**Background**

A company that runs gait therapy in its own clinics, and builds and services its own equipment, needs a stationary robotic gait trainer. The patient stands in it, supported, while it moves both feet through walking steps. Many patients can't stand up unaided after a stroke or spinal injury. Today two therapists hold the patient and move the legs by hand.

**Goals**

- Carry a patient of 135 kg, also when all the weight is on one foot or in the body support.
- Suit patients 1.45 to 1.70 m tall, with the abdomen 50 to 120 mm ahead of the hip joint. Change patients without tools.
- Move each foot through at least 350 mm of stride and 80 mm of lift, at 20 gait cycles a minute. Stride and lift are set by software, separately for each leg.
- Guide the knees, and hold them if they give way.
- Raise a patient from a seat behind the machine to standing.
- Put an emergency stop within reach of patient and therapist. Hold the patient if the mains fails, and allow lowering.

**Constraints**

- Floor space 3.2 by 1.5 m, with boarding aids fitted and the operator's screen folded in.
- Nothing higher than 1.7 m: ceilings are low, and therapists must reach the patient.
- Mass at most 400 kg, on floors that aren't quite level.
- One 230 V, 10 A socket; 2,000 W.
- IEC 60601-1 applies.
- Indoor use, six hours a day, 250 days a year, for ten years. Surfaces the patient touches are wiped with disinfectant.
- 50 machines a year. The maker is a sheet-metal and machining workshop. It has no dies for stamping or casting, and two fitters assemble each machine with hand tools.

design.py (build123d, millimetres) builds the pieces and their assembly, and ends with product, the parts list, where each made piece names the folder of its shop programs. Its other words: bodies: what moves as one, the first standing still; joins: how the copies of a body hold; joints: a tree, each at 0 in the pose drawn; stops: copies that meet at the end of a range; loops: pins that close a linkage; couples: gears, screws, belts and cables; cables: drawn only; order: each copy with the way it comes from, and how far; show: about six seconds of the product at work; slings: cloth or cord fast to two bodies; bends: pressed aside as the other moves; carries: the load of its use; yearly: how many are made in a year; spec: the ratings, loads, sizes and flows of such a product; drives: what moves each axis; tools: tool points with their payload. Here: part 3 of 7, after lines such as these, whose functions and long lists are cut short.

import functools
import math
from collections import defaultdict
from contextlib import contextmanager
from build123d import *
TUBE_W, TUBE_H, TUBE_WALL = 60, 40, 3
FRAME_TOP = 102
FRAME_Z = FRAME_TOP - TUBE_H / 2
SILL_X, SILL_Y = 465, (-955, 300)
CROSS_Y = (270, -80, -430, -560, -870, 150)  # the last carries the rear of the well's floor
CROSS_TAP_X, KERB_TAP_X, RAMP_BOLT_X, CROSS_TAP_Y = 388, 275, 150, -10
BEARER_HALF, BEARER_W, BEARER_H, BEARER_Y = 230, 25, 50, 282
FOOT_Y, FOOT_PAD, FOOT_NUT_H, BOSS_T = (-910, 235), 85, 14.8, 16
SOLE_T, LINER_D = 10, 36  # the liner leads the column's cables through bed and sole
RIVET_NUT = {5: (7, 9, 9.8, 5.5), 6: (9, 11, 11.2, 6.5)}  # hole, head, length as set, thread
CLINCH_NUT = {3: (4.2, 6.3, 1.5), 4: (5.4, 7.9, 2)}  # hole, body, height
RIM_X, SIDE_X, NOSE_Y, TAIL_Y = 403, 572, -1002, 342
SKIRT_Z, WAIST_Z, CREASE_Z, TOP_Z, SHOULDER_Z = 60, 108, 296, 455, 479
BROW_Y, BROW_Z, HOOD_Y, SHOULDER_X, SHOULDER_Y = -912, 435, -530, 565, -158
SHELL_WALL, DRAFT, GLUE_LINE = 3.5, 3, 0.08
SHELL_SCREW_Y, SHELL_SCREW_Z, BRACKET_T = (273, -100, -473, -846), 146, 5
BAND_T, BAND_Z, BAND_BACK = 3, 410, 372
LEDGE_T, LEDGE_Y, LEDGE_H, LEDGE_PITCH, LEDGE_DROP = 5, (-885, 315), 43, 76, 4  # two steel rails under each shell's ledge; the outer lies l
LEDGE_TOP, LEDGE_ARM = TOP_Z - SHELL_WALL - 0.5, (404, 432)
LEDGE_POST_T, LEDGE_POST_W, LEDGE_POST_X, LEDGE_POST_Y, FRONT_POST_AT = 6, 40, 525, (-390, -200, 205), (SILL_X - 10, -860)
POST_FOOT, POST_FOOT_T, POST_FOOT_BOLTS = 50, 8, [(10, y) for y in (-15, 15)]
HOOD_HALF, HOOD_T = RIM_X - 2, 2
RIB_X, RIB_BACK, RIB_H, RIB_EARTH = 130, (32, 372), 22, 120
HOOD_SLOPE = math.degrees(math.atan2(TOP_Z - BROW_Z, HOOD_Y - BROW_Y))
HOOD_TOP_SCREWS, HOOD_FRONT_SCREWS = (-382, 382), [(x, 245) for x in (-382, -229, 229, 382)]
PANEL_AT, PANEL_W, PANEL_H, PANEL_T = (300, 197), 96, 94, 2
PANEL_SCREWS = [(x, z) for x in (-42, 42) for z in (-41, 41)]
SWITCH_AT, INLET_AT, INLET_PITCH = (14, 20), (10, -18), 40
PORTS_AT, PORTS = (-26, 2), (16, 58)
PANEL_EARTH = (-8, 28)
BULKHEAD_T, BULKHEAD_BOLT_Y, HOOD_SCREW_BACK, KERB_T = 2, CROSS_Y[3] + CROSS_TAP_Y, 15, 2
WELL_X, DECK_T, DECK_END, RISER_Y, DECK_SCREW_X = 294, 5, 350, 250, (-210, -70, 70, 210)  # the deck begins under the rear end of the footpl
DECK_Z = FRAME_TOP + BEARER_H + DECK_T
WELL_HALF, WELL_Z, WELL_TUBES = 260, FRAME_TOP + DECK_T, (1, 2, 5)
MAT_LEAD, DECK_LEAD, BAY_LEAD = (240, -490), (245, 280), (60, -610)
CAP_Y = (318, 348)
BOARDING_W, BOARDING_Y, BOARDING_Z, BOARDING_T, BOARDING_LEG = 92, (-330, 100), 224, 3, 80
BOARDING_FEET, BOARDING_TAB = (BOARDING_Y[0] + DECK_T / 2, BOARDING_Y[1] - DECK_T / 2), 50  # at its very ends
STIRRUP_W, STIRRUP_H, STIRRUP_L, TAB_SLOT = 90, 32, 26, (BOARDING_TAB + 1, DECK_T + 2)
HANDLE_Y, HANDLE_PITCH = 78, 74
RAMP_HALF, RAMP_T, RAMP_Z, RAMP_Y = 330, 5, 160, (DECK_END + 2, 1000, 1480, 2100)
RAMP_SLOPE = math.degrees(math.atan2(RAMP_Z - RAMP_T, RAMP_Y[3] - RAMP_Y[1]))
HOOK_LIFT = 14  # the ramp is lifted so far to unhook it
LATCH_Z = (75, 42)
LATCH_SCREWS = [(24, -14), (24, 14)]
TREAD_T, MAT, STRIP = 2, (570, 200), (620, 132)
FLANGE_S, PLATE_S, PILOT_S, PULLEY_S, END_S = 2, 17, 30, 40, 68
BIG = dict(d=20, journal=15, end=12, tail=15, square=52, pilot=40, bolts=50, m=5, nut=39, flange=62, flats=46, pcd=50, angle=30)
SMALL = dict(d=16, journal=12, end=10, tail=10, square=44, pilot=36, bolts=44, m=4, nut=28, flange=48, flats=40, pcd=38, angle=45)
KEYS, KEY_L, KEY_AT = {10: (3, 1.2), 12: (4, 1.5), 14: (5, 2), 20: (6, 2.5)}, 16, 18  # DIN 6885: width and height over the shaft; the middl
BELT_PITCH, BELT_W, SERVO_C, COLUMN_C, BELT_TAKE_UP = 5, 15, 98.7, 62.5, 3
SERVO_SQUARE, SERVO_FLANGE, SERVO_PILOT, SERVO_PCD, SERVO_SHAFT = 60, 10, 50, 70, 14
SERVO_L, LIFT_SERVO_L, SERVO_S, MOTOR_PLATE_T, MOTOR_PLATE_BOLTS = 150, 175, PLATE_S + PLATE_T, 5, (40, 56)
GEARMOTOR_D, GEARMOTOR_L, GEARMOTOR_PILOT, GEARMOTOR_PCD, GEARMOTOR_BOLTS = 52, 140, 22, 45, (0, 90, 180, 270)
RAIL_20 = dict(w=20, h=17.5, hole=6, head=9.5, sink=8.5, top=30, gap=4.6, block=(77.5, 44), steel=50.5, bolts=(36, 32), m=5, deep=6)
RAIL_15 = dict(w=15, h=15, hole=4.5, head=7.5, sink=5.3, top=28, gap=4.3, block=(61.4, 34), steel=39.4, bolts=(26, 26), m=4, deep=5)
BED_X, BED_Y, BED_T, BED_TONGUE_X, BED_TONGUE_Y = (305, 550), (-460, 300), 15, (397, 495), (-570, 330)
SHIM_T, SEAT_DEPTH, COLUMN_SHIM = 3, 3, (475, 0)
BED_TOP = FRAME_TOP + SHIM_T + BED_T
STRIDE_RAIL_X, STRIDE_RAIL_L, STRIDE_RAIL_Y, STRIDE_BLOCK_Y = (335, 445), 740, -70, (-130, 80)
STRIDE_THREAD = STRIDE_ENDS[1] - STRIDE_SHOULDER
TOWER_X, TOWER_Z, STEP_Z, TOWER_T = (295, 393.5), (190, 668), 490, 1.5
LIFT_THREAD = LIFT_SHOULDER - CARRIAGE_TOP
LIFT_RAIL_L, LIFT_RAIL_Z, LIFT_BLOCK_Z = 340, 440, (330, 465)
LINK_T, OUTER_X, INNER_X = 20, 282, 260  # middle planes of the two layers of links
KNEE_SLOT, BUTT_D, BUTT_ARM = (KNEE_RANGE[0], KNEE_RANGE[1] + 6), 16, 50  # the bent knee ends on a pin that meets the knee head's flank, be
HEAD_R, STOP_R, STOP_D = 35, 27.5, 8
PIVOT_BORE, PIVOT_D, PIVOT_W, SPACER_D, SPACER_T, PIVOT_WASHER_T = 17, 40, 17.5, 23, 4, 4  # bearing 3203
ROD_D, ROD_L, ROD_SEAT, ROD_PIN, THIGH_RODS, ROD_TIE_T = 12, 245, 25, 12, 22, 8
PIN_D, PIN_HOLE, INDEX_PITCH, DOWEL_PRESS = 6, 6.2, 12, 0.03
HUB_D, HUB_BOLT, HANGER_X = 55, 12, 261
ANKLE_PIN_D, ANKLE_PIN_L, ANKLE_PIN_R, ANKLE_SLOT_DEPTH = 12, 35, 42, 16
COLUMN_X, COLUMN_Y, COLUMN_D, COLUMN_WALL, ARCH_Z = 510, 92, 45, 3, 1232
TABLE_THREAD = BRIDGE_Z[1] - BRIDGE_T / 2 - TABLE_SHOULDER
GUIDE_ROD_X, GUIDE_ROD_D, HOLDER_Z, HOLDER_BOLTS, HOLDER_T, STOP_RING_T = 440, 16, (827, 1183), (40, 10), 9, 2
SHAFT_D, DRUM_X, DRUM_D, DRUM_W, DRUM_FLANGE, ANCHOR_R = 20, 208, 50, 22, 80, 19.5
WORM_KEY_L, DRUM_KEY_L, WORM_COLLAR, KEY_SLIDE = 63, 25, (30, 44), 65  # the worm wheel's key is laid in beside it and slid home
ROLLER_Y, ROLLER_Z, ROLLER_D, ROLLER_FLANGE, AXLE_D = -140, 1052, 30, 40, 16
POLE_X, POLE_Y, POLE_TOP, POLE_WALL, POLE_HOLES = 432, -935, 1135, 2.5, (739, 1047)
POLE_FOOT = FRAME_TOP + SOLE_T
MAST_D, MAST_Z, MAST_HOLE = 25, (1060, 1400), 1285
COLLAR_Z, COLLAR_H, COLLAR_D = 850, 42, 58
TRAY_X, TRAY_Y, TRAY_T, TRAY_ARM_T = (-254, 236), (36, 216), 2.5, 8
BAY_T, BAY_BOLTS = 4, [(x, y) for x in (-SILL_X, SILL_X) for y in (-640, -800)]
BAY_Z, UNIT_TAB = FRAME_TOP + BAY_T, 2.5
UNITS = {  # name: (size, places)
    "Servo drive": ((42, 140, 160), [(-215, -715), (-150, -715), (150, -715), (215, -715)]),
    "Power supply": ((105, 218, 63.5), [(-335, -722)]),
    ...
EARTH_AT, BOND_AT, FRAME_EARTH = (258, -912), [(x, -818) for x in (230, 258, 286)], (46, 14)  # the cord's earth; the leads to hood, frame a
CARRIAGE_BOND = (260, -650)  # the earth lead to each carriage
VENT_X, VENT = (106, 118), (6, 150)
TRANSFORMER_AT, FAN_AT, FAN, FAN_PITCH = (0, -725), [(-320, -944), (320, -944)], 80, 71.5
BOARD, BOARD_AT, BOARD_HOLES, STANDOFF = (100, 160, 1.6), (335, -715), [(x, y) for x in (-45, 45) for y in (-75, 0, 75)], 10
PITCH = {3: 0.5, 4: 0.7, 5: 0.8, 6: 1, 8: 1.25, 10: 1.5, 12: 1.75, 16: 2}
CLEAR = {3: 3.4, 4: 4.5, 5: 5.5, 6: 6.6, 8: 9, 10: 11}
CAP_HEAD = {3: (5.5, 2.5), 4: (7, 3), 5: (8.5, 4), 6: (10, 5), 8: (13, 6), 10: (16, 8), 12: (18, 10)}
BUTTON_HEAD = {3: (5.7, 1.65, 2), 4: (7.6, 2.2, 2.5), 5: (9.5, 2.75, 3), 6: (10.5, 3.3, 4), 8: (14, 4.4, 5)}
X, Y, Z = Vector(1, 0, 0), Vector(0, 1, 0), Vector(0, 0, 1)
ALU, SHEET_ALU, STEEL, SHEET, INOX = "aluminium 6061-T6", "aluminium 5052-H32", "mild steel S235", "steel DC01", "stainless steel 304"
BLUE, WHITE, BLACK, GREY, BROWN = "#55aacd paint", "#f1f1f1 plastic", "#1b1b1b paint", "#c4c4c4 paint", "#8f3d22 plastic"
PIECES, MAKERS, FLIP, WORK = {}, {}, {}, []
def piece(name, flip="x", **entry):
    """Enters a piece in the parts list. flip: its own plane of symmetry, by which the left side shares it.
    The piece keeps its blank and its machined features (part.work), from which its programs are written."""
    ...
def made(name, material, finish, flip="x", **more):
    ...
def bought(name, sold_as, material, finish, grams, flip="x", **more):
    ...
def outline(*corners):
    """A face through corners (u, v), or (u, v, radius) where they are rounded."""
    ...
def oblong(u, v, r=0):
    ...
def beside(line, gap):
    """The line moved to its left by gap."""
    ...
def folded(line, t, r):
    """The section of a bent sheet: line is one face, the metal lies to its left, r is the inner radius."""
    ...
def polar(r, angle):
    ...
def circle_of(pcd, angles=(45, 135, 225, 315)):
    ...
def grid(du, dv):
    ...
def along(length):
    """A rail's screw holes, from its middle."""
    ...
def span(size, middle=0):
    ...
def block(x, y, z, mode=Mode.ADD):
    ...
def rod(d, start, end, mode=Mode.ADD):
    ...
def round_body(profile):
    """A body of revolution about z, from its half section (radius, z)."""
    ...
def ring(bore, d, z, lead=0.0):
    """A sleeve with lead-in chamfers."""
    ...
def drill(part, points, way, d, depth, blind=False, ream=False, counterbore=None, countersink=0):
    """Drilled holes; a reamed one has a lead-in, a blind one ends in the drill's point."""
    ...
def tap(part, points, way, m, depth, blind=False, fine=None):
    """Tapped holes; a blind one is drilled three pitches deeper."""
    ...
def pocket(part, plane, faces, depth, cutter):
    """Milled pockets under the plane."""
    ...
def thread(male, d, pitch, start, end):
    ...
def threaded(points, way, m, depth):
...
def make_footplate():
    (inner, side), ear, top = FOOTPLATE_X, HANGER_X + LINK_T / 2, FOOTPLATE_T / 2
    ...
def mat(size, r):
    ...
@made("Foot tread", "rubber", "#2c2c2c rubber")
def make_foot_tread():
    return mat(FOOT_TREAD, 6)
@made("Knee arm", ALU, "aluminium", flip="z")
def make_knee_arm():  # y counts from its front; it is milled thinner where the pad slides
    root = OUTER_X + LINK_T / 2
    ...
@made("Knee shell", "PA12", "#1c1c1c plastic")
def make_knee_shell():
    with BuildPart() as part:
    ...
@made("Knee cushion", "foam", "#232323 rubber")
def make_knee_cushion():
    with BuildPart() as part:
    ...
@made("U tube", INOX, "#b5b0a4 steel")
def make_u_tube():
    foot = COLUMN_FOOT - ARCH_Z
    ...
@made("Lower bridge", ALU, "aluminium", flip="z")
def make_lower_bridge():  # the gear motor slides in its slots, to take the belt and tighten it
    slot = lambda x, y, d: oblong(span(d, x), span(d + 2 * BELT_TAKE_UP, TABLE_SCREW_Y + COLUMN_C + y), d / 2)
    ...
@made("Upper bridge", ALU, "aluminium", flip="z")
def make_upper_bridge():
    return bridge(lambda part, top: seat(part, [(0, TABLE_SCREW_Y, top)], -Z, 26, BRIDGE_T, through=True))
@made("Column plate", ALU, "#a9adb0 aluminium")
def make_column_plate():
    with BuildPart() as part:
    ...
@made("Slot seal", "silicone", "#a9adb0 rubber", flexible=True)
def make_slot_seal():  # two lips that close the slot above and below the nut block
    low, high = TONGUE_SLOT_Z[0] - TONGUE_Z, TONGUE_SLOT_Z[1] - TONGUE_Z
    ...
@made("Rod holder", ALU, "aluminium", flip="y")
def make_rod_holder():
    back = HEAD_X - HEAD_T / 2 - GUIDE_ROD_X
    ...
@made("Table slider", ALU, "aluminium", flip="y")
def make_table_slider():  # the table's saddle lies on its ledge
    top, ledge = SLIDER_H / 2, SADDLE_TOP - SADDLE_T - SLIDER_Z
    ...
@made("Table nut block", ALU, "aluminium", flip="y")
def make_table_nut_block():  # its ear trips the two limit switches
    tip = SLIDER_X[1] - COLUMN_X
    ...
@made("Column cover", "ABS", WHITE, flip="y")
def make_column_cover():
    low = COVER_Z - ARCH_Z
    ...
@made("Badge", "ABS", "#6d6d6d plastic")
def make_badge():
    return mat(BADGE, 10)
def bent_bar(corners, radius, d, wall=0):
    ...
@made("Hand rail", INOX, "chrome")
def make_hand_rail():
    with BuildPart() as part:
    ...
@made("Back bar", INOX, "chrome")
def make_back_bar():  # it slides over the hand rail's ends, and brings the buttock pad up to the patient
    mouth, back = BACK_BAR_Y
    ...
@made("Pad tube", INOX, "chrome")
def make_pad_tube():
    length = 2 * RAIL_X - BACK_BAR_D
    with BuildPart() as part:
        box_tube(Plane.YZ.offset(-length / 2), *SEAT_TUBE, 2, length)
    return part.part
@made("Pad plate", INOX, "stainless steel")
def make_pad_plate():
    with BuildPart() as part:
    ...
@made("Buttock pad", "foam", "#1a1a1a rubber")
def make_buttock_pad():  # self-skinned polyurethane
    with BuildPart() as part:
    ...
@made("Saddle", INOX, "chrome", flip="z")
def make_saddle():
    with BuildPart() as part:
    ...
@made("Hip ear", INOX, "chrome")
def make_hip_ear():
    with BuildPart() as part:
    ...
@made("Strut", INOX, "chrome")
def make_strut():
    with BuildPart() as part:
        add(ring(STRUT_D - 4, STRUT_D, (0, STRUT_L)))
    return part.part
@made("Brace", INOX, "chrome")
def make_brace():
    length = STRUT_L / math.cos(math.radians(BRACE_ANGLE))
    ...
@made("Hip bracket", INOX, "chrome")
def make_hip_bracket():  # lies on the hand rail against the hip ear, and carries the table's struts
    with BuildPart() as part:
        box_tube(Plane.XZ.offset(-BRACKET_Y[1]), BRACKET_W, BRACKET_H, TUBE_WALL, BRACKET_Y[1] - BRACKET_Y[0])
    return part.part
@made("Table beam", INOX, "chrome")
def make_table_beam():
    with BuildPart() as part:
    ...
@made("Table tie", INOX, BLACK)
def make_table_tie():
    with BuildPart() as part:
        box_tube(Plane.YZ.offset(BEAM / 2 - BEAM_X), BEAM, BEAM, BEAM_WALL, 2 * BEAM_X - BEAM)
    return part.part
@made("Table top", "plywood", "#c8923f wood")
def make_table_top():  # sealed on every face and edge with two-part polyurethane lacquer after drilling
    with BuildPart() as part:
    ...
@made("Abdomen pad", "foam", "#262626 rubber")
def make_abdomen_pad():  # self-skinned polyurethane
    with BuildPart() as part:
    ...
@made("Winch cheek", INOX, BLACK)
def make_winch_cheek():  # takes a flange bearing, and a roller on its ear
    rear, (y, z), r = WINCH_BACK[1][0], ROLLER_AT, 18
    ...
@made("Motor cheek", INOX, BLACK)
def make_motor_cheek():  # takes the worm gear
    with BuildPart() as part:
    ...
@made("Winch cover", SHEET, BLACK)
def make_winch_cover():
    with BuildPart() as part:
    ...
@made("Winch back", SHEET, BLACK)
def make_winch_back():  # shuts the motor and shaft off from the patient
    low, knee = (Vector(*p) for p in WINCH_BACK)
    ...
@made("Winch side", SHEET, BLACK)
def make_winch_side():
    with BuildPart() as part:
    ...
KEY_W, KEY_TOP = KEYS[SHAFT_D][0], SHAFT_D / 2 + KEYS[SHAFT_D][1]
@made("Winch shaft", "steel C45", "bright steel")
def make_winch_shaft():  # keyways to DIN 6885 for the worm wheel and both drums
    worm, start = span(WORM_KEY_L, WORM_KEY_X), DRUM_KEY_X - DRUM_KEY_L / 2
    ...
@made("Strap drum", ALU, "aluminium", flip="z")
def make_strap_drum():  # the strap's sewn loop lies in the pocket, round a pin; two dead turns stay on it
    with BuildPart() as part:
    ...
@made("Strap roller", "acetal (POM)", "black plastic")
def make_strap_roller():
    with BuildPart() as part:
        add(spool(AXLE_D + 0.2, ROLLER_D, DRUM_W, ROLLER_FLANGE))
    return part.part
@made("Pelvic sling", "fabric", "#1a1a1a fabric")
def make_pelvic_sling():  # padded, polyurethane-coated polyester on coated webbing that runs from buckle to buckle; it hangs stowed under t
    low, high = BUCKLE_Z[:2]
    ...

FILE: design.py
# ======================================================================== Covers of the base
def shell_form(inset, rim=RIM_X, skirt=SKIRT_Z):
    """The right side shell's body; inset gives its inside. It is drawn off its tool along x."""
    lean = math.tan(math.radians(DRAFT))
    def plan(z, side, nose, tail, r_nose, r_tail):
        taper = lambda x: (x - RIM_X) * lean
        return Pos(0, 0, z) * outline((rim, nose + taper(rim)), (side, nose + taper(side), r_nose - inset), (side, tail - taper(side), r_tail - inset), (rim, tail - taper(rim))).outer_wire()
    def at(line, z):
        (a, za), (b, zb) = next(pair for pair in zip(line, line[1:]) if z <= pair[1][1] or pair[1] is line[-1])
        return a + (b - a) * (z - za) / (zb - za)
    def topped(body, line):
        crown = Plane.YZ.offset(rim - 5) * outline((line[0][0], skirt), *line, (line[-1][0], skirt))
        body = (body & Solid.extrude(Pos(0, 0, (RIM_X - rim + 5) * lean) * crown, Vector(200, 0, -200 * lean))).solid()
        tops = [f for f in body.faces() if f.normal_at().Z > 0.95]
        edges = [e for f in tops for e in f.edges() if e.center().X > rim + 1 and sum(e in g.edges() for g in tops) == 1]
        return body.fillet(9 - inset, edges)
    side = beside([(SIDE_X - 16, SKIRT_Z), (SIDE_X, WAIST_Z), (SIDE_X, CREASE_Z), (548, TOP_Z)], inset)
    nose = beside([(NOSE_Y + 10, SKIRT_Z), (NOSE_Y, WAIST_Z), (NOSE_Y, CREASE_Z), (BROW_Y, BROW_Z)], -inset)
    tail = beside([(TAIL_Y - 26, SKIRT_Z), (TAIL_Y, WAIST_Z), (TAIL_Y, TOP_Z)], inset)
    levels = (SKIRT_Z - 30, side[1][1], nose[2][1], TOP_Z + 12)
    hull = Solid.make_loft([plan(z, at(side, z), at(nose, z), at(tail, z), r, 36) for z, r in zip(levels, (72, 92, 92, 72))], ruled=True)
    hull &= Solid.make_box(300, 1600, 600, Plane((rim - 20, -1100, skirt)))
    hull = topped(hull, [(-1050, BROW_Z - 138 * math.tan(math.radians(HOOD_SLOPE)) - inset), (HOOD_Y, TOP_Z - inset), (400, TOP_Z - inset)])
    high = SHOULDER_Z + 12
    shoulder = Solid.make_loft([plan(z, x - inset, y + inset, -y - inset, 14, 14) for z, x, y in ((CREASE_Z - 6, SIDE_X - 1.5, SHOULDER_Y - 30), (high, SHOULDER_X, SHOULDER_Y))], ruled=True)
    shoulder = topped(shoulder, [(-300, SHOULDER_Z - inset), (400, SHOULDER_Z - inset)])
    def blended(keep, y):
        half = hull.fuse(shoulder).split(Plane.XZ, keep).solid()
        return half.fillet(5 + inset, [min(half.edges(), key=lambda e: (e.center() - Vector(470, y, TOP_Z)).length)])
    return blended(Keep.TOP, SHOULDER_Y).fuse(blended(Keep.BOTTOM, -SHOULDER_Y), tol=0.02).solid()


def shell_tool():
    """The shape that the right shell is formed over; what lies under the skirt and beyond the rim is trimmed off."""
    rim, under = RIM_X - 12, SKIRT_Z - 9
    return shell_form(SHELL_WALL, rim, under - 1).split(Plane((rim, 0, under), z_dir=Plane.XY.rotated((0, -DRAFT, 0)).z_dir))


@functools.cache
def shell_blank():
    return (shell_form(0) - shell_form(SHELL_WALL, RIM_X - 4, SKIRT_Z - 10)).solid()


def side_shell(s):
    with BuildPart() as part:
        add(shell_blank() if s > 0 else shell_blank().mirror(Plane.YZ))
        pocket(part, Plane.XY.offset(SHOULDER_Z), [Pos(s * COLUMN_X, y) * Face(Wire.make_circle(COLUMN_D / 2 + 3)) for y in span(2 * COLUMN_Y)], 12, 12)
        if s > 0:
            pocket(part, Plane.XY.offset(BROW_Z + 3), [Pos(POLE_X, POLE_Y) * Face(Wire.make_circle(COLUMN_D / 2 + 2))], 92, 20)
        drill(part, [(s * SIDE_X, y, SHELL_SCREW_Z) for y in SHELL_SCREW_Y], -s * X, CLEAR[5], SHELL_WALL + 1)
    return part.part


@made("Right shell", "ABS", WHITE)
def make_right_shell():
    return side_shell(1)


@made("Left shell", "ABS", WHITE)
def make_left_shell():
    return side_shell(-1)


@made("Rim band", "ABS", WHITE)
def make_rim_band():  # closes the shoulder; it is bonded to the inner ledge rail, which keeps it 6.4 from the tower
    y, z = on_hood(BAND_BACK)
    rise = [(SHOULDER_Y - 5.5, TOP_Z, 5), (SHOULDER_Y - 2, SHOULDER_Z, 9)]
    with BuildPart() as part:
        with BuildSketch(Plane.YZ):
            add(outline((y, z), (HOOD_Y, TOP_Z), *rise, *[(-u, v, r) for u, v, r in rise[::-1]], (TAIL_Y, TOP_Z, 9), (TAIL_Y, BAND_Z),
                        (HOOD_Y, BAND_Z), (y, z + BAND_Z - TOP_Z, 10)))
        extrude(amount=BAND_T / 2, both=True)
    return part.part


def ledge_fall(y):
    """How far the ledge has fallen with the hood at y."""
    return round(max(0, HOOD_Y - y) * math.tan(math.radians(HOOD_SLOPE)), 1)


@made("Ledge rail", STEEL, BLACK)
def make_ledge_rail():  # the shell's ledge and shoulder lie on it
    (front, rear), low = LEDGE_Y, LEDGE_TOP - LEDGE_H
    rise = [(SHOULDER_Y + 25, LEDGE_TOP + SHOULDER_Z - TOP_Z, 8), (SHOULDER_Y + 13, LEDGE_TOP, 8)]
    with BuildPart() as part:
        with BuildSketch(Plane.YZ):
            add(outline((front, low - ledge_fall(front), 3), (HOOD_Y, low), (rear, low, 3), (rear, LEDGE_TOP, 8), *[(-y, z, r) for y, z, r in rise[::-1]],
                        *rise, (HOOD_Y, LEDGE_TOP), (front, LEDGE_TOP - ledge_fall(front), 8)))
            for y in (FRONT_POST_AT[1], *LEDGE_POST_Y):  # notches for the posts' arms
                add(oblong(span(LEDGE_POST_T + 0.3, y), (low - 30, LEDGE_ARM[1] - ledge_fall(y))), mode=Mode.SUBTRACT)
        extrude(amount=LEDGE_T / 2, both=True)
    return part.part


def gallows(x, y, base):
    """A post that stands at x on its foot, with an arm under both ledge rails."""
    (inner, outer), (low, high), foot = span(LEDGE_POST_W, x), (z - ledge_fall(y) for z in LEDGE_ARM), base + POST_FOOT_T
    tip, rail = RIM_X + 0.5, RIM_X + LEDGE_PITCH
    knee = min(40, inner - tip - 12)
    back = [(outer, high - 20, 5), (outer - 16, high - LEDGE_DROP, 5)] if outer > rail + 25 else [(outer, low - 18, 10), (rail + 14, low, 5), (rail + 14, high - LEDGE_DROP, 2)]
    with BuildPart() as part:
        with BuildSketch(Plane.XZ):
            add(outline((inner, foot), (outer, foot), *back, (rail - 6, high - LEDGE_DROP, 3), (rail - 12, high, 3), (tip, high), (tip, low, 2), (inner - knee, low, 10), (inner, low - knee, 20)))
        extrude(amount=LEDGE_POST_T / 2, both=True)
    return part.part


@made("Ledge post", STEEL, BLACK, flip="y")
def make_ledge_post():  # stands on the rail bed, and reaches over the cable chain
    return gallows(LEDGE_POST_X, LEDGE_POST_Y[0], BED_TOP)


@made("Front post", STEEL, BLACK, flip="y")
def make_front_post():  # stands on the sill
    return gallows(*FRONT_POST_AT, FRAME_TOP)


@made("Post foot", STEEL, BLACK, flip="y")
def make_post_foot():
    with BuildPart() as part:
        with BuildSketch():
            RectangleRounded(POST_FOOT, POST_FOOT, 4)
        extrude(amount=POST_FOOT_T)
        drill(part, [(x, y, POST_FOOT_T) for x, y in POST_FOOT_BOLTS], -Z, 7, POST_FOOT_T)
    return part.part


def on_hood(back, depth=0):
    """The point (y, z) that lies so far from the hood's rear edge, and so deep under its top."""
    (run, fall), (dy, dz) = polar(back, HOOD_SLOPE), polar(depth, HOOD_SLOPE - 90)
    return HOOD_Y - run + dy, TOP_Z - fall + dz


HOOD_DOWN = Vector(0, *polar(1, HOOD_SLOPE - 90))


@made("Hood", SHEET, BLUE)
def make_hood():
    with BuildPart() as part:
        with BuildSketch(Plane.YZ):
            add(folded([(HOOD_Y, TOP_Z), (BROW_Y, BROW_Z), (NOSE_Y, CREASE_Z), (NOSE_Y, WAIST_Z), (NOSE_Y + 10, SKIRT_Z)], HOOD_T, 3))
        extrude(amount=HOOD_HALF, both=True)
        with BuildSketch(Plane((0, HOOD_Y, TOP_Z), x_dir=X, z_dir=-HOOD_DOWN)):  # room for the rim bands
            with Locations([(x, 0) for x in span(2 * HOOD_HALF)]):
                Rectangle(2 * BAND_T, 2 * BAND_BACK + 4)
        extrude(amount=-HOOD_T, mode=Mode.SUBTRACT)
        with BuildSketch(Plane.XZ.offset(-NOSE_Y)):
            with Locations(PANEL_AT):
                RectangleRounded(PANEL_W + 2, PANEL_H + 2, 4)
            with Locations(HOOD_FRONT_SCREWS):
                Circle(CLEAR[4] / 2)
        extrude(amount=-HOOD_T, mode=Mode.SUBTRACT)
        for x in HOOD_TOP_SCREWS:
            rod(CLEAR[4], (x, *on_hood(HOOD_SCREW_BACK, -1)), (x, *on_hood(HOOD_SCREW_BACK, 3)), Mode.SUBTRACT)
    return part.part


@made("Hood rib", SHEET, BLUE, flip="y")
def make_hood_rib():
    with BuildPart() as part:
        with BuildSketch(Plane.XZ):
            add(folded([(20, 0), (0, 0), (0, -RIB_H)], HOOD_T, HOOD_T))
        extrude(amount=(RIB_BACK[1] - RIB_BACK[0]) / 2, both=True)
        for y in span(2 * RIB_EARTH):
            rod(CLINCH_NUT[4][0], (0, y, 8 - RIB_H), (HOOD_T, y, 8 - RIB_H), Mode.SUBTRACT)
    return part.part


@made("Mains panel", SHEET, BLACK)
def make_mains_panel():
    with BuildPart() as part:
        with BuildSketch(Plane.XZ):
            RectangleRounded(PANEL_W, PANEL_H, 3)
            holes(PANEL_SCREWS, CLEAR[3])
            holes([(x, INLET_AT[1]) for x in span(INLET_PITCH, INLET_AT[0])], CLINCH_NUT[3][0])
            holes([PANEL_EARTH], CLINCH_NUT[4][0])
            with Locations(SWITCH_AT):
                Rectangle(22.2, 28.7, mode=Mode.SUBTRACT)
            with Locations(PORTS_AT):
                Rectangle(*(side + 0.2 for side in PORTS), mode=Mode.SUBTRACT)
            with Locations(INLET_AT):  # cut-out of an IEC 60320 C14 inlet with fuse
                RectangleRounded(27.5, 32, 2, mode=Mode.SUBTRACT)
        extrude(amount=PANEL_T)
    return part.part


BULKHEAD_Y = on_hood(0, HOOD_T)[0]


@made("Bulkhead", SHEET, BLUE)
def make_bulkhead():
    with BuildPart() as part:
        with BuildSketch(Plane.YZ):
            add(folded([(BULKHEAD_BOLT_Y - 12, FRAME_TOP), (BULKHEAD_Y, FRAME_TOP), on_hood(0, HOOD_T), on_hood(26, HOOD_T)], BULKHEAD_T, 3))
        extrude(amount=HOOD_HALF - BAND_T - 1, both=True)
        for x in span(2 * RAMP_BOLT_X):
            rod(CLEAR[6], (x, BULKHEAD_BOLT_Y, FRAME_TOP), (x, BULKHEAD_BOLT_Y, FRAME_TOP + BULKHEAD_T), Mode.SUBTRACT)
        for x in HOOD_TOP_SCREWS:
            rod(CLINCH_NUT[4][0], (x, *on_hood(HOOD_SCREW_BACK)), (x, *on_hood(HOOD_SCREW_BACK, 6)), Mode.SUBTRACT)
    return part.part


@made("Kerb", SHEET, BLUE, flip="y")
def make_kerb():
    with BuildPart() as part:
        with BuildSketch(Plane.XZ):
            add(folded([(KERB_TAP_X - 12, 0), (WELL_X + KERB_T, 0), (WELL_X + KERB_T, TOWER_Z[0] - 4 - FRAME_TOP)], KERB_T, 3))
        extrude(amount=CAP_Y[0] - CROSS_Y[1], both=True)
        for y in CROSS_Y[:3]:
            rod(CLEAR[6], (KERB_TAP_X, y - CROSS_Y[1], 0), (KERB_TAP_X, y - CROSS_Y[1], KERB_T), Mode.SUBTRACT)
    return part.part


CAP_LINE = [(396, TOP_Z), (359, TOP_Z), (WELL_X, 236), (WELL_X, FRAME_TOP)]


@made("End band", SHEET, BLUE, flip="y")
def make_end_band():
    with BuildPart() as part:
        with BuildSketch(Plane.XZ):
            add(folded(CAP_LINE, KERB_T, 3))
        extrude(amount=(CAP_Y[1] - CAP_Y[0]) / 2, both=True)
    return part.part


@made("End cap", SHEET, BLUE, flip="y")
def make_end_cap():
    with BuildPart() as part:
        with BuildSketch(Plane.XZ):
            add(outline(*[(*p, r) for p, r in zip(CAP_LINE, (0, 5, 5, 0))], (CAP_LINE[0][0], FRAME_TOP)))
        extrude(amount=KERB_T / 2, both=True)
    return part.part


@made("Deck", SHEET_ALU, "#8d8d8d aluminium")
def make_deck():  # its front edge is bent down to the well's floor
    with BuildPart() as part:
        with BuildSketch(Plane.YZ):
            add(folded([(DECK_END, 0), (RISER_Y, 0), (RISER_Y, WELL_Z - DECK_Z)], DECK_T, 1.5 * DECK_T))
        extrude(amount=WELL_X - 1, both=True)
        block(span(10, DECK_LEAD[0]), span(20, RISER_Y), span(12, WELL_Z - DECK_Z), Mode.SUBTRACT)  # the mat's lead passes here
        drill(part, [(*DECK_LEAD, 0)], -Z, 10, DECK_T)
        drill(part, [(x, BEARER_Y, 0) for x in DECK_SCREW_X], -Z, CLEAR[5], DECK_T, countersink=11.2)
    return part.part


WELL_SCREWS = [(x, CROSS_Y[k] + CROSS_TAP_Y) for x in span(2 * RAMP_BOLT_X) for k in WELL_TUBES]


@made("Well floor", SHEET_ALU, "#8d8d8d aluminium")
def make_well_floor():
    with BuildPart() as part:
        with BuildSketch():
            add(oblong(span(2 * WELL_HALF), (HOOD_Y + 2, RISER_Y + DECK_T), 3))
            with Locations([(0, y) for y in BOARDING_FEET]):
                Rectangle(*TAB_SLOT, mode=Mode.SUBTRACT)
            holes([(x, MAT_LEAD[1]) for x in span(2 * MAT_LEAD[0])], 12)
        extrude(amount=-DECK_T)
        drill(part, [(x, y, 0) for x, y in WELL_SCREWS], -Z, CLEAR[6], DECK_T, countersink=2.24 * 6)
    return part.part


@made("Stirrup", SHEET_ALU, "#8d8d8d aluminium")
def make_stirrup():  # under the well's floor; it holds the tip of a boarding foot's tab, so the plate can only be lifted straight out
    w = STIRRUP_W / 2
    with BuildPart() as part:
        with BuildSketch(Plane.XZ):
            add(folded([(-w, 0), (-w, -STIRRUP_H), (w, -STIRRUP_H), (w, 0)], BOARDING_T, 4))
        extrude(amount=STIRRUP_L / 2, both=True)
        block(span(TAB_SLOT[0]), span(TAB_SLOT[1]), (-STIRRUP_H, 0), Mode.SUBTRACT)
    return part.part


@made("Boarding plate", SHEET_ALU, "aluminium")
def make_boarding_plate():
    w, high = BOARDING_W / 2, BOARDING_Z - WELL_Z
    with BuildPart() as part:
        with BuildSketch(Plane.XZ.offset(-BOARDING_Y[1])):
            add(folded([(w, high - BOARDING_LEG), (w, high), (-w, high), (-w, high - BOARDING_LEG)], BOARDING_T, 4))
        extrude(amount=BOARDING_Y[1] - BOARDING_Y[0])
        with BuildSketch(Plane.XY.offset(high)):
            add(oblong(span(36), (-135, 48), 10))
            with Locations([(x, HANDLE_Y) for x in span(HANDLE_PITCH - 14)]):
                Circle(CLEAR[5] / 2)
        extrude(amount=-BOARDING_T, mode=Mode.SUBTRACT)
    return part.part


@made("Boarding foot", SHEET_ALU, "aluminium")
def make_boarding_foot():  # its tab stands in the slots of the well's floor and of a stirrup
    w, top, tab = BOARDING_W / 2 - BOARDING_T, BOARDING_Z - BOARDING_T - WELL_Z, BOARDING_TAB / 2
    tip = -DECK_T - STIRRUP_H - 8
    half = [(tab - 3, tip, 2), (tab, tip + 7), (tab, 0), (w, 0), (w, top, 6)]
    with BuildPart() as part:
        with BuildSketch(Plane.XZ):
            add(outline(*half, *[(-x, *rest) for x, *rest in half[::-1]]))
        extrude(amount=DECK_T / 2, both=True)
    return part.part


# ======================================================================== Ramp
def ramp_height(y):
    return (RAMP_Z - RAMP_T) * min(1, (RAMP_Y[3] - y) / (RAMP_Y[3] - RAMP_Y[1]))


def ramp_rib(corners, joints):
    """A side or middle rib; joints: (which joint, the side of it that this rib lies on)."""
    with BuildPart() as part:
        with BuildSketch(Plane.YZ):
            add(outline(*corners))
        extrude(amount=RAMP_T / 2, both=True)
        tap(part, [(-RAMP_T / 2, RAMP_Y[1 + k] + s * y, LATCH_Z[k] + z) for k, s in joints for y, z in LATCH_SCREWS], X, 4, RAMP_T)
    return part.part


def ramp_top(length):
    with BuildPart() as part:
        with BuildSketch():
            add(oblong(span(2 * RAMP_HALF), (0, length), 2))
        extrude(amount=RAMP_T)
    return part.part


def slope_length(k):
    return round((RAMP_Y[k + 1] - RAMP_Y[k]) / math.cos(math.radians(RAMP_SLOPE)) - 1)


RAMP_TONGUE, TONGUE_TOP = CROSS_Y[0] + TUBE_W / 2 + RAMP_T, FRAME_TOP - 3 - HOOK_LIFT


@made("Platform rib", SHEET_ALU, "#8a8a8a aluminium")
def make_platform_rib():
    start, end, high = RAMP_Y[0], RAMP_Y[1] - 0.5, ramp_height(0)
    return ramp_rib([(RAMP_TONGUE, 0), (end, 0), (end, high), (start, high), (start, TONGUE_TOP, 3), (RAMP_TONGUE, TONGUE_TOP)], [(0, -1)])


@made("Slope rib", SHEET_ALU, "#8a8a8a aluminium")
def make_slope_rib():
    start, end = RAMP_Y[1] + 0.5, RAMP_Y[2] - 0.5
    return ramp_rib([(start, 0), (end, 0), (end, ramp_height(end)), (start, ramp_height(start))], [(0, 1), (1, -1)])


@made("Toe rib", SHEET_ALU, "#8a8a8a aluminium")
def make_toe_rib():
    start, end = RAMP_Y[2] + 0.5, RAMP_Y[3] - 25
    return ramp_rib([(start, 0), (end, 0), (end, ramp_height(end)), (start, ramp_height(start))], [(1, 1)])


@made("Platform top", SHEET_ALU, "#8d8d8d aluminium")
def make_platform_top():
    return ramp_top(RAMP_Y[1] - RAMP_Y[0] - 0.5)


@made("Slope top", SHEET_ALU, "#8d8d8d aluminium")
def make_slope_top():
    return ramp_top(slope_length(1))


@made("Toe top", SHEET_ALU, "#8d8d8d aluminium")
def make_toe_top():
    return ramp_top(slope_length(2))


@made("Ramp flange", SHEET_ALU, "#8a8a8a aluminium")
def make_ramp_flange():  # its keyholes drop over two pegs on the frame, with no tool
    top = TONGUE_TOP - FRAME_Z
    half = [(RAMP_HALF, -35, 2), (RAMP_HALF, top, 2), (RAMP_BOLT_X + 70, top, 10), (RAMP_BOLT_X + 50, top + 15, 10)]
    with BuildPart() as part:
        with BuildSketch(Plane.XZ):
            add(outline(*half, *[(-x, z, r) for x, z, r in half[::-1]]))
            holes([(x, -HOOK_LIFT) for x in span(2 * RAMP_BOLT_X)], 17)
            for x in span(2 * RAMP_BOLT_X):
                add(oblong(span(9, x), (-HOOK_LIFT, 4), 4.5), mode=Mode.SUBTRACT)
        extrude(amount=RAMP_T)
    return part.part


@made("Floor mat", "rubber", "#2c2c2c rubber")
def make_floor_mat():
    return mat(MAT, 8)


@made("Ramp strip", "rubber", "#222222 rubber")
def make_ramp_strip():
    return mat(STRIP, 5)


# ======================================================================== Operator station
@made("Pole", STEEL, GREY)
def make_pole():
    with BuildPart() as part:
        add(ring(COLUMN_D - 2 * POLE_WALL, COLUMN_D, (0, POLE_TOP - 4 - POLE_FOOT)))
        drill(part, [(0, -COLUMN_D / 2, z - POLE_FOOT) for z in POLE_HOLES], Y, 25, 12)
        drill(part, [(0, COLUMN_D / 2, POLE_TOP - 30 - POLE_FOOT)], -Y, CLEAR[6], 5)
    return part.part


@made("Pole bush", ALU, GREY)
def make_pole_bush():
    a, b = MAST_D / 2 + 0.1, COLUMN_D / 2 - POLE_WALL - 0.2
    with BuildPart() as part:
        add(round_body([(a, -0.5), (a + 0.5, 0), (COLUMN_D / 2, 0), (COLUMN_D / 2, -4), (b, -4), (b, -59), (b - 1, -60), (a, -60)]))
        tap(part, [(0, b, -30)], -Y, 6, 10)
    return part.part


@made("Mast", STEEL, GREY)
def make_mast():
    with BuildPart() as part:
        add(ring(MAST_D - 4, MAST_D, (0, MAST_Z[1] - MAST_Z[0])))
        drill(part, [(0, MAST_D / 2, MAST_HOLE - MAST_Z[0])], -Y, 12, 6)  # cable way
    return part.part


@made("Tray collar", INOX, "chrome")
def make_tray_collar():
    with BuildPart() as part:
        add(ring(COLUMN_D + 0.4, COLLAR_D, (0, COLLAR_H), 0.5))
        tap(part, [(-COLLAR_D / 2, 0, COLLAR_H / 2)], X, 6, 9)
    return part.part


@made("Tray arm", INOX, "stainless steel")
def make_tray_arm():
    with BuildPart() as part:
        with BuildSketch():
            add(outline((-30, -30, 30), (30, -30, 30), (30, 30, 20), (70, TRAY_Y[1] - 25, 10), (-70, TRAY_Y[1] - 25, 10), (-30, 30, 20)))
            holes([(0, 0)], COLUMN_D + 1)
        extrude(amount=TRAY_ARM_T)
    return part.part


@made("Keyboard tray", INOX, "#d0d0d0 stainless steel")
def make_keyboard_tray():
    with BuildPart() as part:
        with BuildSketch(Plane.YZ.offset(TRAY_X[0])):
            add(folded([(TRAY_Y[0], 16), (TRAY_Y[0], 0), (TRAY_Y[1], 0), (TRAY_Y[1], 16)], TRAY_T, TRAY_T))
        extrude(amount=TRAY_X[1] - TRAY_X[0])
    return part.part


@made("Tray handle", INOX, "chrome")
def make_tray_handle():
    with BuildPart() as part:
        bent_bar([(22, -45, 0), (-26, -45, 0), (-26, 45, 0), (22, 45, 0)], 10, 6)
    return part.part


# ======================================================================== Electrics
def unit_screws(size):
    """Where an electrical unit is screwed down: at a tab on each end."""
    return [(0, y) for y in span(size[1] + 16)] if size[1] > 100 else [(x, 0) for x in span(size[0] + 16)]


TRANSFORMER_SCREWS = grid(170, 170)
EARTH_SCREWS = [EARTH_AT, *BOND_AT, *[(x, CARRIAGE_BOND[1]) for x in span(2 * CARRIAGE_BOND[0])]]


@made("Electrical plate", "galvanised steel DX51D", "zinc steel")
def make_electrical_plate():
    face, half, rear = NOSE_Y + HOOD_T, HOOD_HALF - 4, -594
    shifted = lambda at, points: [(at[0] + x, at[1] + y, BAY_Z) for x, y in points]
    with BuildPart() as part:
        with BuildSketch(Plane.YZ):
            add(folded([(face, 275), (face, FRAME_TOP), (rear, FRAME_TOP)], BAY_T, 4))
        extrude(amount=half, both=True)
        block(span(2 * SILL_X + 30), (-822, -618), (FRAME_TOP, BAY_Z))
        with BuildSketch(Plane.XY.offset(FRAME_TOP)):
            with Locations(BAY_BOLTS):
                Circle(CLEAR[6] / 2)
            with Locations(FAN_AT):
                Circle(FAN / 2 - 2)
            with Locations(BAY_LEAD):  # for the grommet of the safety mats' leads
                Circle(8)
            with Locations([(s * x, TRANSFORMER_AT[1]) for x in VENT_X for s in (-1, 1)]):  # the fans' air leaves past the transformer
                SlotOverall(VENT[1], VENT[0], rotation=90)
        extrude(amount=BAY_T, mode=Mode.SUBTRACT)
        block(span(72, PANEL_AT[0]), (face, face + BAY_T), span(72, PANEL_AT[1]), Mode.SUBTRACT)
        tap(part, [p for size, places in UNITS.values() for at in places for p in shifted(at, unit_screws(size))] + shifted(TRANSFORMER_AT, TRANSFORMER_SCREWS)
            + shifted((0, 0), EARTH_SCREWS) + [p for at in FAN_AT for p in shifted(at, grid(FAN_PITCH, FAN_PITCH))], -Z, 4, BAY_T)
        tap(part, shifted(BOARD_AT, BOARD_HOLES), -Z, 3, BAY_T)
        tap(part, [(x, face, z) for x, z in HOOD_FRONT_SCREWS], Y, 4, BAY_T)
        tap(part, [(PANEL_AT[0] + x, face, PANEL_AT[1] + z) for x, z in PANEL_SCREWS], Y, 3, BAY_T)
    return part.part


@made("Control board", "FR4", "green")
def make_control_board():
    with BuildPart() as part:
        with BuildSketch():
            Rectangle(*BOARD[:2])
            holes(BOARD_HOLES, 3.2)
        extrude(amount=BOARD[2])
    return part.part


# ======================================================================== Bought parts
def hexagon(across, z, mode=Mode.ADD):
    add(Solid.extrude(Pos(0, 0, z[0]) * outline(*[polar(across / math.sqrt(3), a) for a in range(0, 360, 60)]), Z * (z[1] - z[0])), mode=mode)


def make_screw(kind, m, length):
    r, tip = m / 2, 0.1 * m
    shank = [(0, -length), (r - tip, -length), (r, tip - length)]
    d, key = CAP_HEAD[m]
    wide, high, small_key = BUTTON_HEAD.get(m, (0, 0, 0))
    head, top, key = {"Cap screw": ([(r, 0), (d / 2, 0), (d / 2, 0.9 * m), (d / 2 - tip, m)], m, key),
                      "Button screw": ([(r, 0), (wide / 2, 0), (wide / 2, 0.15 * high), (0.42 * wide, 0.55 * high), (0.22 * wide, high)], high, small_key),
                      "Countersunk screw": ([(r, -0.62 * m), (1.12 * m, 0)], 0, small_key),
                      "Set screw": ([(r, 0)], 0, m / 2)}[kind]
    with BuildPart() as part:
        add(round_body([*shank, *head, (0, top)]))
        hexagon(key, (top - 0.4 * m, top), Mode.SUBTRACT)
    return part.part


STANDARDS = {"Cap screw": "ISO4762", "Button screw": "ISO7380", "Countersunk screw": "ISO10642", "Set screw": "ISO4026"}

def screw_name(kind, m, length):
    name = f"{kind} M{m}x{length}"
    if name not in PIECES:
        PIECES[name], MAKERS[name], FLIP[name] = {"bought": f"{STANDARDS[kind]} M{m}x{length}", "finish": "zinc steel"}, functools.cache(lambda: make_screw(kind, m, length)), "x"
    return name


def family(name, entry, make, *sizes, flip="x"):
    """One size of a family of bought parts."""
    piece(name, flip, **entry)(functools.wraps(make)(lambda: make(*sizes)))


def unit(sold_as, material, finish, grams):
    return dict(bought=sold_as, material=material, finish=finish, grams=grams)


def make_sleeve(bore, d, length, lead=0.0):
    with BuildPart() as part:
        add(ring(bore, d, (0, length), lead))
    return part.part


def make_circlip(groove, d):
    with BuildPart() as part:
        add(ring(groove, d, (0, 1)))
        block(span(2), (0, d), (0, 1), Mode.SUBTRACT)
    return part.part


def make_inner_ring(bore, d, width):
    a, b, w = bore / 2, d / 2, width / 2
    with BuildPart() as part:
        add(round_body([(a, 0), (b, 0), (b, w - 1.55), (b - 1, w - 1.55), (b - 1, w + 1.55), (b, w + 1.55), (b, width), (a, width)]))
    return part.part


def make_outer_ring(bore, d, width):  # with its balls and seals
    a, b, w = bore / 2 + 0.05, 0.42 * d, width / 2
    with BuildPart() as part:
        add(round_body([(a, 0.3), (b, 0.3), (b, 0), (d / 2, 0), (d / 2, width), (b, width), (b, width - 0.3), (a, width - 0.3), (a, w + 1.5), (a - 1, w + 1.5), (a - 1, w - 1.5), (a, w - 1.5)]))
    return part.part


for number, (bore, middle, outside, width) in {6000: (10, 15.1, 26, 8), 6002: (15, 20.4, 32, 9)}.items():
    family(f"Bearing {number} inner", {"bought": f"BEARING {number}"}, make_inner_ring, bore, middle, width)
    family(f"Bearing {number} outer", {"bought": f"BEARING {number}"}, make_outer_ring, middle, outside, width)
PIVOT = "sealed double-row angular-contact ball bearing 3203-2RS, 17 x 40 x 17.5, static 8.8 kN"
family("Bearing 3203 inner", unit(PIVOT, "bearing steel", "bright steel", 30), make_inner_ring, PIVOT_BORE, 23.5, PIVOT_W)
family("Bearing 3203 outer", unit(PIVOT, "bearing steel", "bright steel", 66), make_outer_ring, 23.5, PIVOT_D, PIVOT_W)
family("Pivot washer", unit("heavy washer DIN 7349, 10.5 x 25 x 4", "steel", "zinc steel", 12), make_sleeve, 10.5, 25, PIVOT_WASHER_T)
for name in ("Stop pin", "Hub dowel"):
    family(name, unit("hardened dowel pin 8 m6 x 20, steel, ISO 8734", "bearing steel", "ground steel", 8), make_sleeve, 0, STOP_D, 20, 0.8)
for name in ("Post dowel", "Anchor pin", "Table peg"):
    family(name, unit("hardened dowel pin 6 m6 x 26, steel, ISO 8734", "bearing steel", "ground steel", 6), make_sleeve, 0, PIN_D, 26, 0.6)
family("Ankle pin", unit("hardened dowel pin 12 m6 x 35, steel, ISO 8734", "bearing steel", "ground steel", 31), make_sleeve, 0, ANKLE_PIN_D, ANKLE_PIN_L, 0.8)
family("Knee butt", unit("hardened dowel pin 16 m6 x 40, steel, ISO 8734", "bearing steel", "ground steel", 63), make_sleeve, 0, BUTT_D, 2 * LINK_T, 1)
family("Bed shim", unit("laminated peel-off shim washer 7 x 30 x 3, layers of 0.05", "stainless steel", "stainless steel", 15), make_sleeve, 7, 30, SHIM_T)
family("Rod pin", unit("spring pin ISO 8752 6 x 20", "spring steel", "black steel", 2.7), make_sleeve, 3.6, PIN_D, LINK_T, 0.4)
family("Circlip 10", dict(unit("external circlip DIN 471 10 x 1", "spring steel", "black steel", 0.4), flexible=True), make_circlip, 9.6, 14)
family("Circlip 15", dict(unit("external circlip DIN 471 15 x 1", "spring steel", "black steel", 0.7), flexible=True), make_circlip, 14.3, 19.5)
family("Foot washer", {"bought": "ISO7089 M16"}, make_sleeve, 17, 30, 3)
for name in ("Stop washer", "Roller washer", "Table washer"):
    family(name, unit("large washer ISO 7093 M6", "stainless steel", "stainless steel", 2.8), make_sleeve, 6.4, 18, 1.6)
family("Ankle bush", unit("wrapped bush 55 x 60 x 20, PTFE lined", "steel", "bronze", 68), make_sleeve, HUB_D + 0.04, HUB_D + 5, LINK_T, 0.4)
family("Column liner", unit("polyamide tube 36 x 2, cut 25 long", "PA6", "black plastic", 6), make_sleeve, LINER_D - 4, LINER_D, BED_T + SOLE_T, 0.5)
GUIDE_ROD_L = HOLDER_Z[1] - HOLDER_Z[0] + LINK_T
family("Guide rod", unit(f"hardened and ground shaft 16 h6 x {GUIDE_ROD_L}", "bearing steel", "chrome", 590), make_sleeve, 0, GUIDE_ROD_D, GUIDE_ROD_L, 0.8)
family("Stop ring", unit("rubber washer 17 x 26 x 2, 90 Shore A", "rubber", "black rubber", 1), make_sleeve, GUIDE_ROD_D + 1, 26, STOP_RING_T)


@bought("Telescope rod", "hardened and ground shaft 12 h6 x 245, one end tapped M5", "bearing steel", "chrome", 215)
def make_telescope_rod():
    with BuildPart() as part:
        add(ring(0, ROD_D, (0, ROD_L), 0.6))
        threaded([(0, 0, ROD_L)], -Z, 5, 14)
    return part.part


@bought("Slider bush", "flanged composite bush 16 x 18 x 12, flange 24", "mild steel strip with sintered bronze and PTFE lining", "tin-plated steel", 6.3)
def make_slider_bush():
    with BuildPart() as part:
        add(round_body([(8.04, -11), (9, -11), (9, 0), (12, 0), (12, 1), (8.04, 1)]))
    return part.part


def make_nut(m, across, high, pitch):
    with BuildPart() as part:
        hexagon(across, (0, high))
        rod(m, (0, 0, 0), (0, 0, high), Mode.SUBTRACT)
        thread(False, m, pitch, (0, 0, 0), (0, 0, high))
    return part.part


family("Foot nut", {"bought": "ISO4032 M16"}, make_nut, 16, 24, FOOT_NUT_H, 2)
family("Switch nut", {"bought": "ISO4035 M8x1"}, make_nut, 8, 13, 4, 1)
family("Axle nut", {"bought": "ISO4035 M16x1.5"}, make_nut, AXLE_D, 24, 8, 1.5)


def make_rivet_nut(m):  # as set; the collar that it folds behind the wall is left out
    hole, head, length, grip = RIVET_NUT[m]
    neck = 0.6 * m
    with BuildPart() as part:
        add(round_body([(neck, 0), (head / 2, 0), (hole / 2, (hole - head) / 2), (hole / 2, -length), (m / 2, -length), (m / 2, grip - length), (neck, grip - length)]))
        thread(False, m, PITCH[m], (0, 0, grip - length), (0, 0, -length))
    return part.part


def make_clinch_nut(m):
    hole, body, high = CLINCH_NUT[m]
    with BuildPart() as part:
        add(round_body([(m / 2, -0.9), (hole / 2, -0.9), (hole / 2, 0), (body / 2, 0), (body / 2, high), (m / 2, high)]))
    return part.part


for m, grams in zip(RIVET_NUT, (1.3, 2.7)):
    family(f"Rivet nut M{m}", unit(f"blind rivet nut M{m}, countersunk head, sheet 1.5-3.5, steel", "zinc steel", "zinc steel", grams), make_rivet_nut, m)
for m in CLINCH_NUT:
    family(f"Clinch nut M{m}", {"bought": f"CLINCH M{m}"}, make_clinch_nut, m)


def key_block(shaft, middle, length=KEY_L):
    """A round-ended parallel key in the -y side of a shaft along z."""
    wide, over = KEYS[shaft]
    return Solid.extrude(Plane.XZ.offset(shaft / 2 + over) * oblong(span(wide), span(length, middle), wide / 2), Y * wide)


def make_key(shaft, length=KEY_L):
    with BuildPart() as part:
        add(key_block(shaft, 0, length))
    return part.part


for size in (BIG, SMALL):
    wide = KEYS[size["end"]][0]
    family(f"Key {wide}", unit(f"round-ended shaft key {wide} x {wide} x {KEY_L} to DIN 6885", "steel C45", "bright steel", wide ** 2 / 8), make_key, size["end"])
for name, length in (("Worm key", WORM_KEY_L), ("Drum key", DRUM_KEY_L)):
    family(name, unit(f"round-ended shaft key {KEY_W} x {KEY_W} x {length} to DIN 6885", "steel C45", "bright steel", round(0.27 * length)), make_key, SHAFT_D, length)


@bought("Ramp peg", "shoulder screw 8 x 10, M6, ISO 7379", "alloy steel", "bright steel", 11)
def make_ramp_peg():  # its shoulder stands on z = 0
    with BuildPart() as part:
        add(round_body([(0, -11), (2.4, -11), (3, -10.4), (3, 0), (3.99, 0), (3.99, 10), (6.5, 10), (6.5, 15), (6, 15.5), (0, 15.5)]))
        hexagon(4, (12, 15.5), Mode.SUBTRACT)
        thread(True, 6, PITCH[6], (0, 0, 0), (0, 0, -11))
    return part.part


@bought("Levelling foot", "levelling foot M16 x 60, square rubber base 85, 800 kg", "steel and rubber", "#141414 rubber", 520)
def make_levelling_foot():
    with BuildPart() as part:
        with BuildSketch():
            RectangleRounded(FOOT_PAD, FOOT_PAD, 5)
        extrude(amount=26)
        rod(16, (0, 0, 26), (0, 0, 86))
        thread(True, 16, 2, (0, 0, 28), (0, 0, 86))
    return part.part


def rail_section(rail, play):
    w, n, h = rail["w"] / 2 + play, 0.365 * rail["w"] + play, rail["h"]
    half = [(w, -play), (w, 0.45 * h), (n, 0.58 * h), (n, 0.68 * h), (w, 0.8 * h), (w, h + play)]
    return Plane.YZ * outline(*half, *[(-y, z) for y, z in half[::-1]])


def make_rail(rail, length):
    with BuildPart() as part:
        extrude(rail_section(rail, 0), amount=length / 2, both=True)
        with Locations([(x, 0, rail["h"]) for x in along(length)]):
            CounterBoreHole(rail["hole"] / 2, rail["head"] / 2, rail["sink"])
    return part.part


def make_guide_block(rail):
    length, width = rail["block"]
    with BuildPart() as part:
        block(span(rail["steel"]), span(width), (rail["gap"], rail["top"]))
        block(span(length), span(width - 1), (rail["gap"], rail["top"] - 1.2))
        extrude(rail_section(rail, 0.05), amount=length, both=True, mode=Mode.SUBTRACT)
        threaded([(x, y, rail["top"]) for x, y in grid(*rail["bolts"])], -Z, rail["m"], rail["deep"])
    return part.part


for axis, rail, length, rating, grams in (("Stride", RAIL_20, STRIDE_RAIL_L, 17.8, (1635, 300)), ("Lift", RAIL_15, LIFT_RAIL_L, 11.4, (493, 180))):
    sold_as = f"profile rail and carriages {rail['w']}, standard, {length} long, {rating} kN"
    family(f"{axis} rail", unit(sold_as, "bearing steel", "ground steel", grams[0]), make_rail, rail, length)
    family(f"{axis} block", unit(sold_as, "bearing steel", "ground steel", grams[1]), make_guide_block, rail)


def tail_bearing(size):
    """Number, width and circlip groove of a ball screw's floating bearing."""
    return {15: (6002, 9, 14.3), 10: (6000, 8, 9.6)}[size["tail"]]


def make_ball_screw(size, length):
    r, j, e, k = (size[key] / 2 for key in ("d", "journal", "end", "tail"))
    _, wide, groove = tail_bearing(size)
    seat_end = length + wide
    with BuildPart() as part:
        add(round_body([(0, -END_S), (e - 0.5, -END_S), (e, 0.5 - END_S), (e, -PULLEY_S), (j, -PULLEY_S), (j, 0), (r, 0), (r, length), (k, length), (k, seat_end), (groove / 2, seat_end),
                        (groove / 2, seat_end + 1.1), (k, seat_end + 1.1), (k, seat_end + 3), (0, seat_end + 3)]))
        block(span(20), (e - 1, e), (-END_S, 9 - END_S), Mode.SUBTRACT)  # flat for the pulley's set screw
        add(key_block(size["end"], KEY_AT - END_S), mode=Mode.SUBTRACT)
        thread(True, size["journal"], 1, (0, 0, -PULLEY_S), (0, 0, 2 - PILOT_S))
    return part.part


def make_ball_nut(size, length):
    with BuildPart() as part:
        with BuildSketch():
            Circle(size["flange"] / 2)
            Rectangle(size["flange"], size["flats"], mode=Mode.INTERSECT)
            holes(nut_bolts(size), CLEAR[5])
        extrude(amount=-10)
        rod(size["nut"] - 0.02, (0, 0, 0), (0, 0, length - 10))
        rod(size["d"] + 0.1, (0, 0, -10), (0, 0, length), Mode.SUBTRACT)
    return part.part


SCREW_DRIVES = {"Stride": (BIG, 20, STRIDE_THREAD, 47, 11.1), "Lift": (SMALL, 10, LIFT_THREAD, 57, 10.8), "Table": (SMALL, 5, TABLE_THREAD, 42, 13.5)}
for axis, (size, lead, length, nut_length, rating) in SCREW_DRIVES.items():
    sold_as = f"ball screw and nut {size['d']} x {lead}, thread {length:g} long, {rating} kN"
    family(f"{axis} ball screw", unit(sold_as, "bearing steel", "bright steel", round(0.0056 * size["d"] ** 2 * (length + 45))), make_ball_screw, size, length)
    family(f"{axis} ball nut", unit(sold_as, "bearing steel", "grey steel", 382 if size is BIG else 230), make_ball_nut, size, nut_length)


def make_support_housing(size):  # with the outer rings of an angular-contact pair
    with BuildPart() as part:
        with BuildSketch(Plane.XY.offset(-PLATE_S)):
            RectangleRounded(size["square"], size["square"], 4)
        extrude(amount=PLATE_S - FLANGE_S)
        rod(size["pilot"] - 0.02, (0, 0, -PLATE_S), (0, 0, 1 - PILOT_S))
        rod(size["journal"] + 8.1, (0, 0, 0), (0, 0, -PILOT_S), Mode.SUBTRACT)
        rod(size["journal"] + 14.1, (0, 0, -7.95), (0, 0, -24.05), Mode.SUBTRACT)
        with Locations([(x, y, -FLANGE_S) for x, y in circle_of(size["bolts"])]):
            CounterBoreHole(CLEAR[size["m"]] / 2, CAP_HEAD[size["m"]][0] / 2 + 0.4, size["m"] + 1)
    return part.part


def make_support_rings(size):  # inner rings and spacers
    with BuildPart() as part:
        add(ring(size["journal"], size["journal"] + 8, (-PILOT_S, 0)))
        add(ring(size["journal"], size["journal"] + 14, (-24, -8)))
    return part.part


for size in (BIG, SMALL):
    j = size["journal"]
    sold_as = f"fixed bearing unit FK{j} with a pair of angular-contact bearings"
    family(f"Support {j} housing", unit(sold_as, "steel", "blackened steel", 18 * j), make_support_housing, size)
    family(f"Support {j} rings", unit(sold_as, "bearing steel", "bright steel", 5 * j), make_support_rings, size)
    family(f"Lock nut {j}", unit(f"precision lock nut M{j} x 1", "steel", "blackened steel", j), make_nut, j, j + 7, 8, 1)


def pulley_radius(teeth):
    return teeth * BELT_PITCH / (2 * math.pi) - 0.57


def make_pulley(teeth, bore, hub):  # z from the hub's end
    r = pulley_radius(teeth)
    with BuildPart() as part:
        with BuildSketch(Plane.XY.offset(9.5)):
            Circle(r)
            with PolarLocations(r - 0.6, teeth):
                Circle(1.55, mode=Mode.SUBTRACT)
        extrude(amount=BELT_W + 2)
        for z in (8, 26.5):
            rod(2 * r + 5, (0, 0, z), (0, 0, z + 1.5))
        rod(hub, (0, 0, 0), (0, 0, 8))
        rod(bore + 0.02, (0, 0, 0), (0, 0, 28), Mode.SUBTRACT)
        block(span(KEYS[bore][0] + 0.02), (-bore / 2 - KEYS[bore][1] - 0.2, 0), (0, 28), Mode.SUBTRACT)
        threaded([(0, hub / 2, 4)], -Y, 4, hub / 2 - bore / 2 + 1)
    return part.part


for name, teeth, bore, hub, grams in (("Servo pulley", 20, 14, 26, 36), ("Stride pulley", 40, 12, 30, 165), ("Lift pulley", 40, 10, 30, 168), ("Table pulley", 20, 10, 23, 41)):
    family(name, unit(f"timing pulley HTD 5M, {teeth} teeth, 15 mm belt, bore {bore} with keyway", "aluminium", "aluminium", grams), make_pulley, teeth, bore, hub)


def make_belt(teeth, centres):  # its teeth are left out
    def loop(grow):
        a, b = pulley_radius(teeth) + grow, pulley_radius(20) + grow
        angle = math.degrees(math.acos((a - b) / centres))
        (ax, ay), (bx, by) = polar(a, angle), polar(b, angle)
        return Face(Wire([Edge.make_three_point_arc((ax, ay), (-a, 0), (ax, -ay)), Edge.make_line((ax, -ay), (centres + bx, -by)),
                          Edge.make_three_point_arc((centres + bx, -by), (centres + b, 0), (centres + bx, by)), Edge.make_line((centres + bx, by), (ax, ay))]))
    with BuildPart() as part:
        with BuildSketch():
            add(loop(1.75))
            add(loop(0), mode=Mode.SUBTRACT)
        extrude(amount=BELT_W / 2, both=True)
    return part.part


family("Servo belt", dict(unit("timing belt round-tooth 5 mm, 15 wide, endless, 350 long, 70 teeth", "rubber", "black rubber", 18), flexible=True), make_belt, 40, SERVO_C, flip="y")
family("Table belt", dict(unit("timing belt round-tooth 5 mm, 15 wide, endless, 225 long, 45 teeth", "rubber", "black rubber", 12), flexible=True), make_belt, 20, COLUMN_C, flip="y")

SERVO = "AC servo motor 230 V {} W, {} N m, 3000 rpm, 60 mm flange, with 24 V spring brake and absolute encoder"
GEARMOTOR = "planetary gear motor 24 V 50 W, 14:1, 180 rpm, 2 N m, with spring brake and multi-turn absolute encoder"
WORM = "two-stage worm gear motor 24 V 200 W, 240:1, 12.5 rpm, 68 N m, hollow shaft 20 with keyway, with spring brake, encoder and geared end switches"


def rotor_room(shaft, d, z, play):
    """A motor's shaft and rotor, or with play the room for them."""
    return round_body([(0, -shaft[1] - play), (shaft[0] / 2 + play, -shaft[1] - play), (shaft[0] / 2 + play, z[0] - play), (d / 2 + play, z[0] - play), (d / 2 + play, z[1] + play), (0, z[1] + play)])


def make_servo_case(length):  # 60 mm flange, 50 pilot, four plain holes of 5.5 on a 70 circle
    w = SERVO_SQUARE / 2
    with BuildPart() as part:
        with BuildSketch():
            RectangleRounded(SERVO_SQUARE, SERVO_SQUARE, 3)
            holes(circle_of(SERVO_PCD), CLEAR[5])
        extrude(amount=SERVO_FLANGE)
        with BuildSketch(Plane.XY.offset(SERVO_FLANGE)):
            add(outline(*[(s * x, s * y) for s in (1, -1) for x, y in ((w, 9 - w), (w, w - 9), (w - 9, w), (9 - w, w))]))
            holes(circle_of(SERVO_PCD), 11)  # room for the screws' heads and key
        extrude(amount=length - 24 - SERVO_FLANGE)  # stator and brake
        rod(56, (0, 0, length - 24), (0, 0, length))  # encoder
        rod(SERVO_PILOT, (0, 0, 0), (0, 0, -3))
        for x in (-13, 13):  # sockets for power and brake, and for the encoder
            rod(16, (x, 0, length), (x, 0, length + 14))
        add(rotor_room((SERVO_SHAFT, 30), 28, (14, length - 50), 0.05), mode=Mode.SUBTRACT)
    return part.part


def make_servo_rotor(length):
    with BuildPart() as part:
        add(rotor_room((SERVO_SHAFT, 30), 28, (14, length - 50), 0))
        add(key_block(SERVO_SHAFT, -19, 20))
    return part.part


for name, rating, length, grams in (("Servo", (400, 1.27), SERVO_L, (1350, 450)), ("Lift servo", (600, 1.91), LIFT_SERVO_L, (1700, 570))):
    family(f"{name} case", unit(SERVO.format(*rating), "aluminium and steel", "#2a2a2c paint", grams[0]), make_servo_case, length)
    family(f"{name} rotor", unit(SERVO.format(*rating), "steel", "bright steel", grams[1]), make_servo_rotor, length)


@bought("Gear motor case", GEARMOTOR, "steel", "#2a2a2c paint", 1150)
def make_gear_motor_case():
    pilot, r = GEARMOTOR_PILOT / 2, GEARMOTOR_D / 2
    with BuildPart() as part:
        add(round_body([(0, -3), (pilot, -3), (pilot, 0), (r, 0), (r, 48), (r - 3, 48), (r - 3, 112), (r, 112), (r, GEARMOTOR_L), (0, GEARMOTOR_L)]))
        add(rotor_room((10, END_S - PLATE_S), 24, (12, 30), 0.05), mode=Mode.SUBTRACT)
        threaded([(x, y, 0) for x, y in circle_of(GEARMOTOR_PCD, GEARMOTOR_BOLTS)], Z, 5, 12)
    return part.part
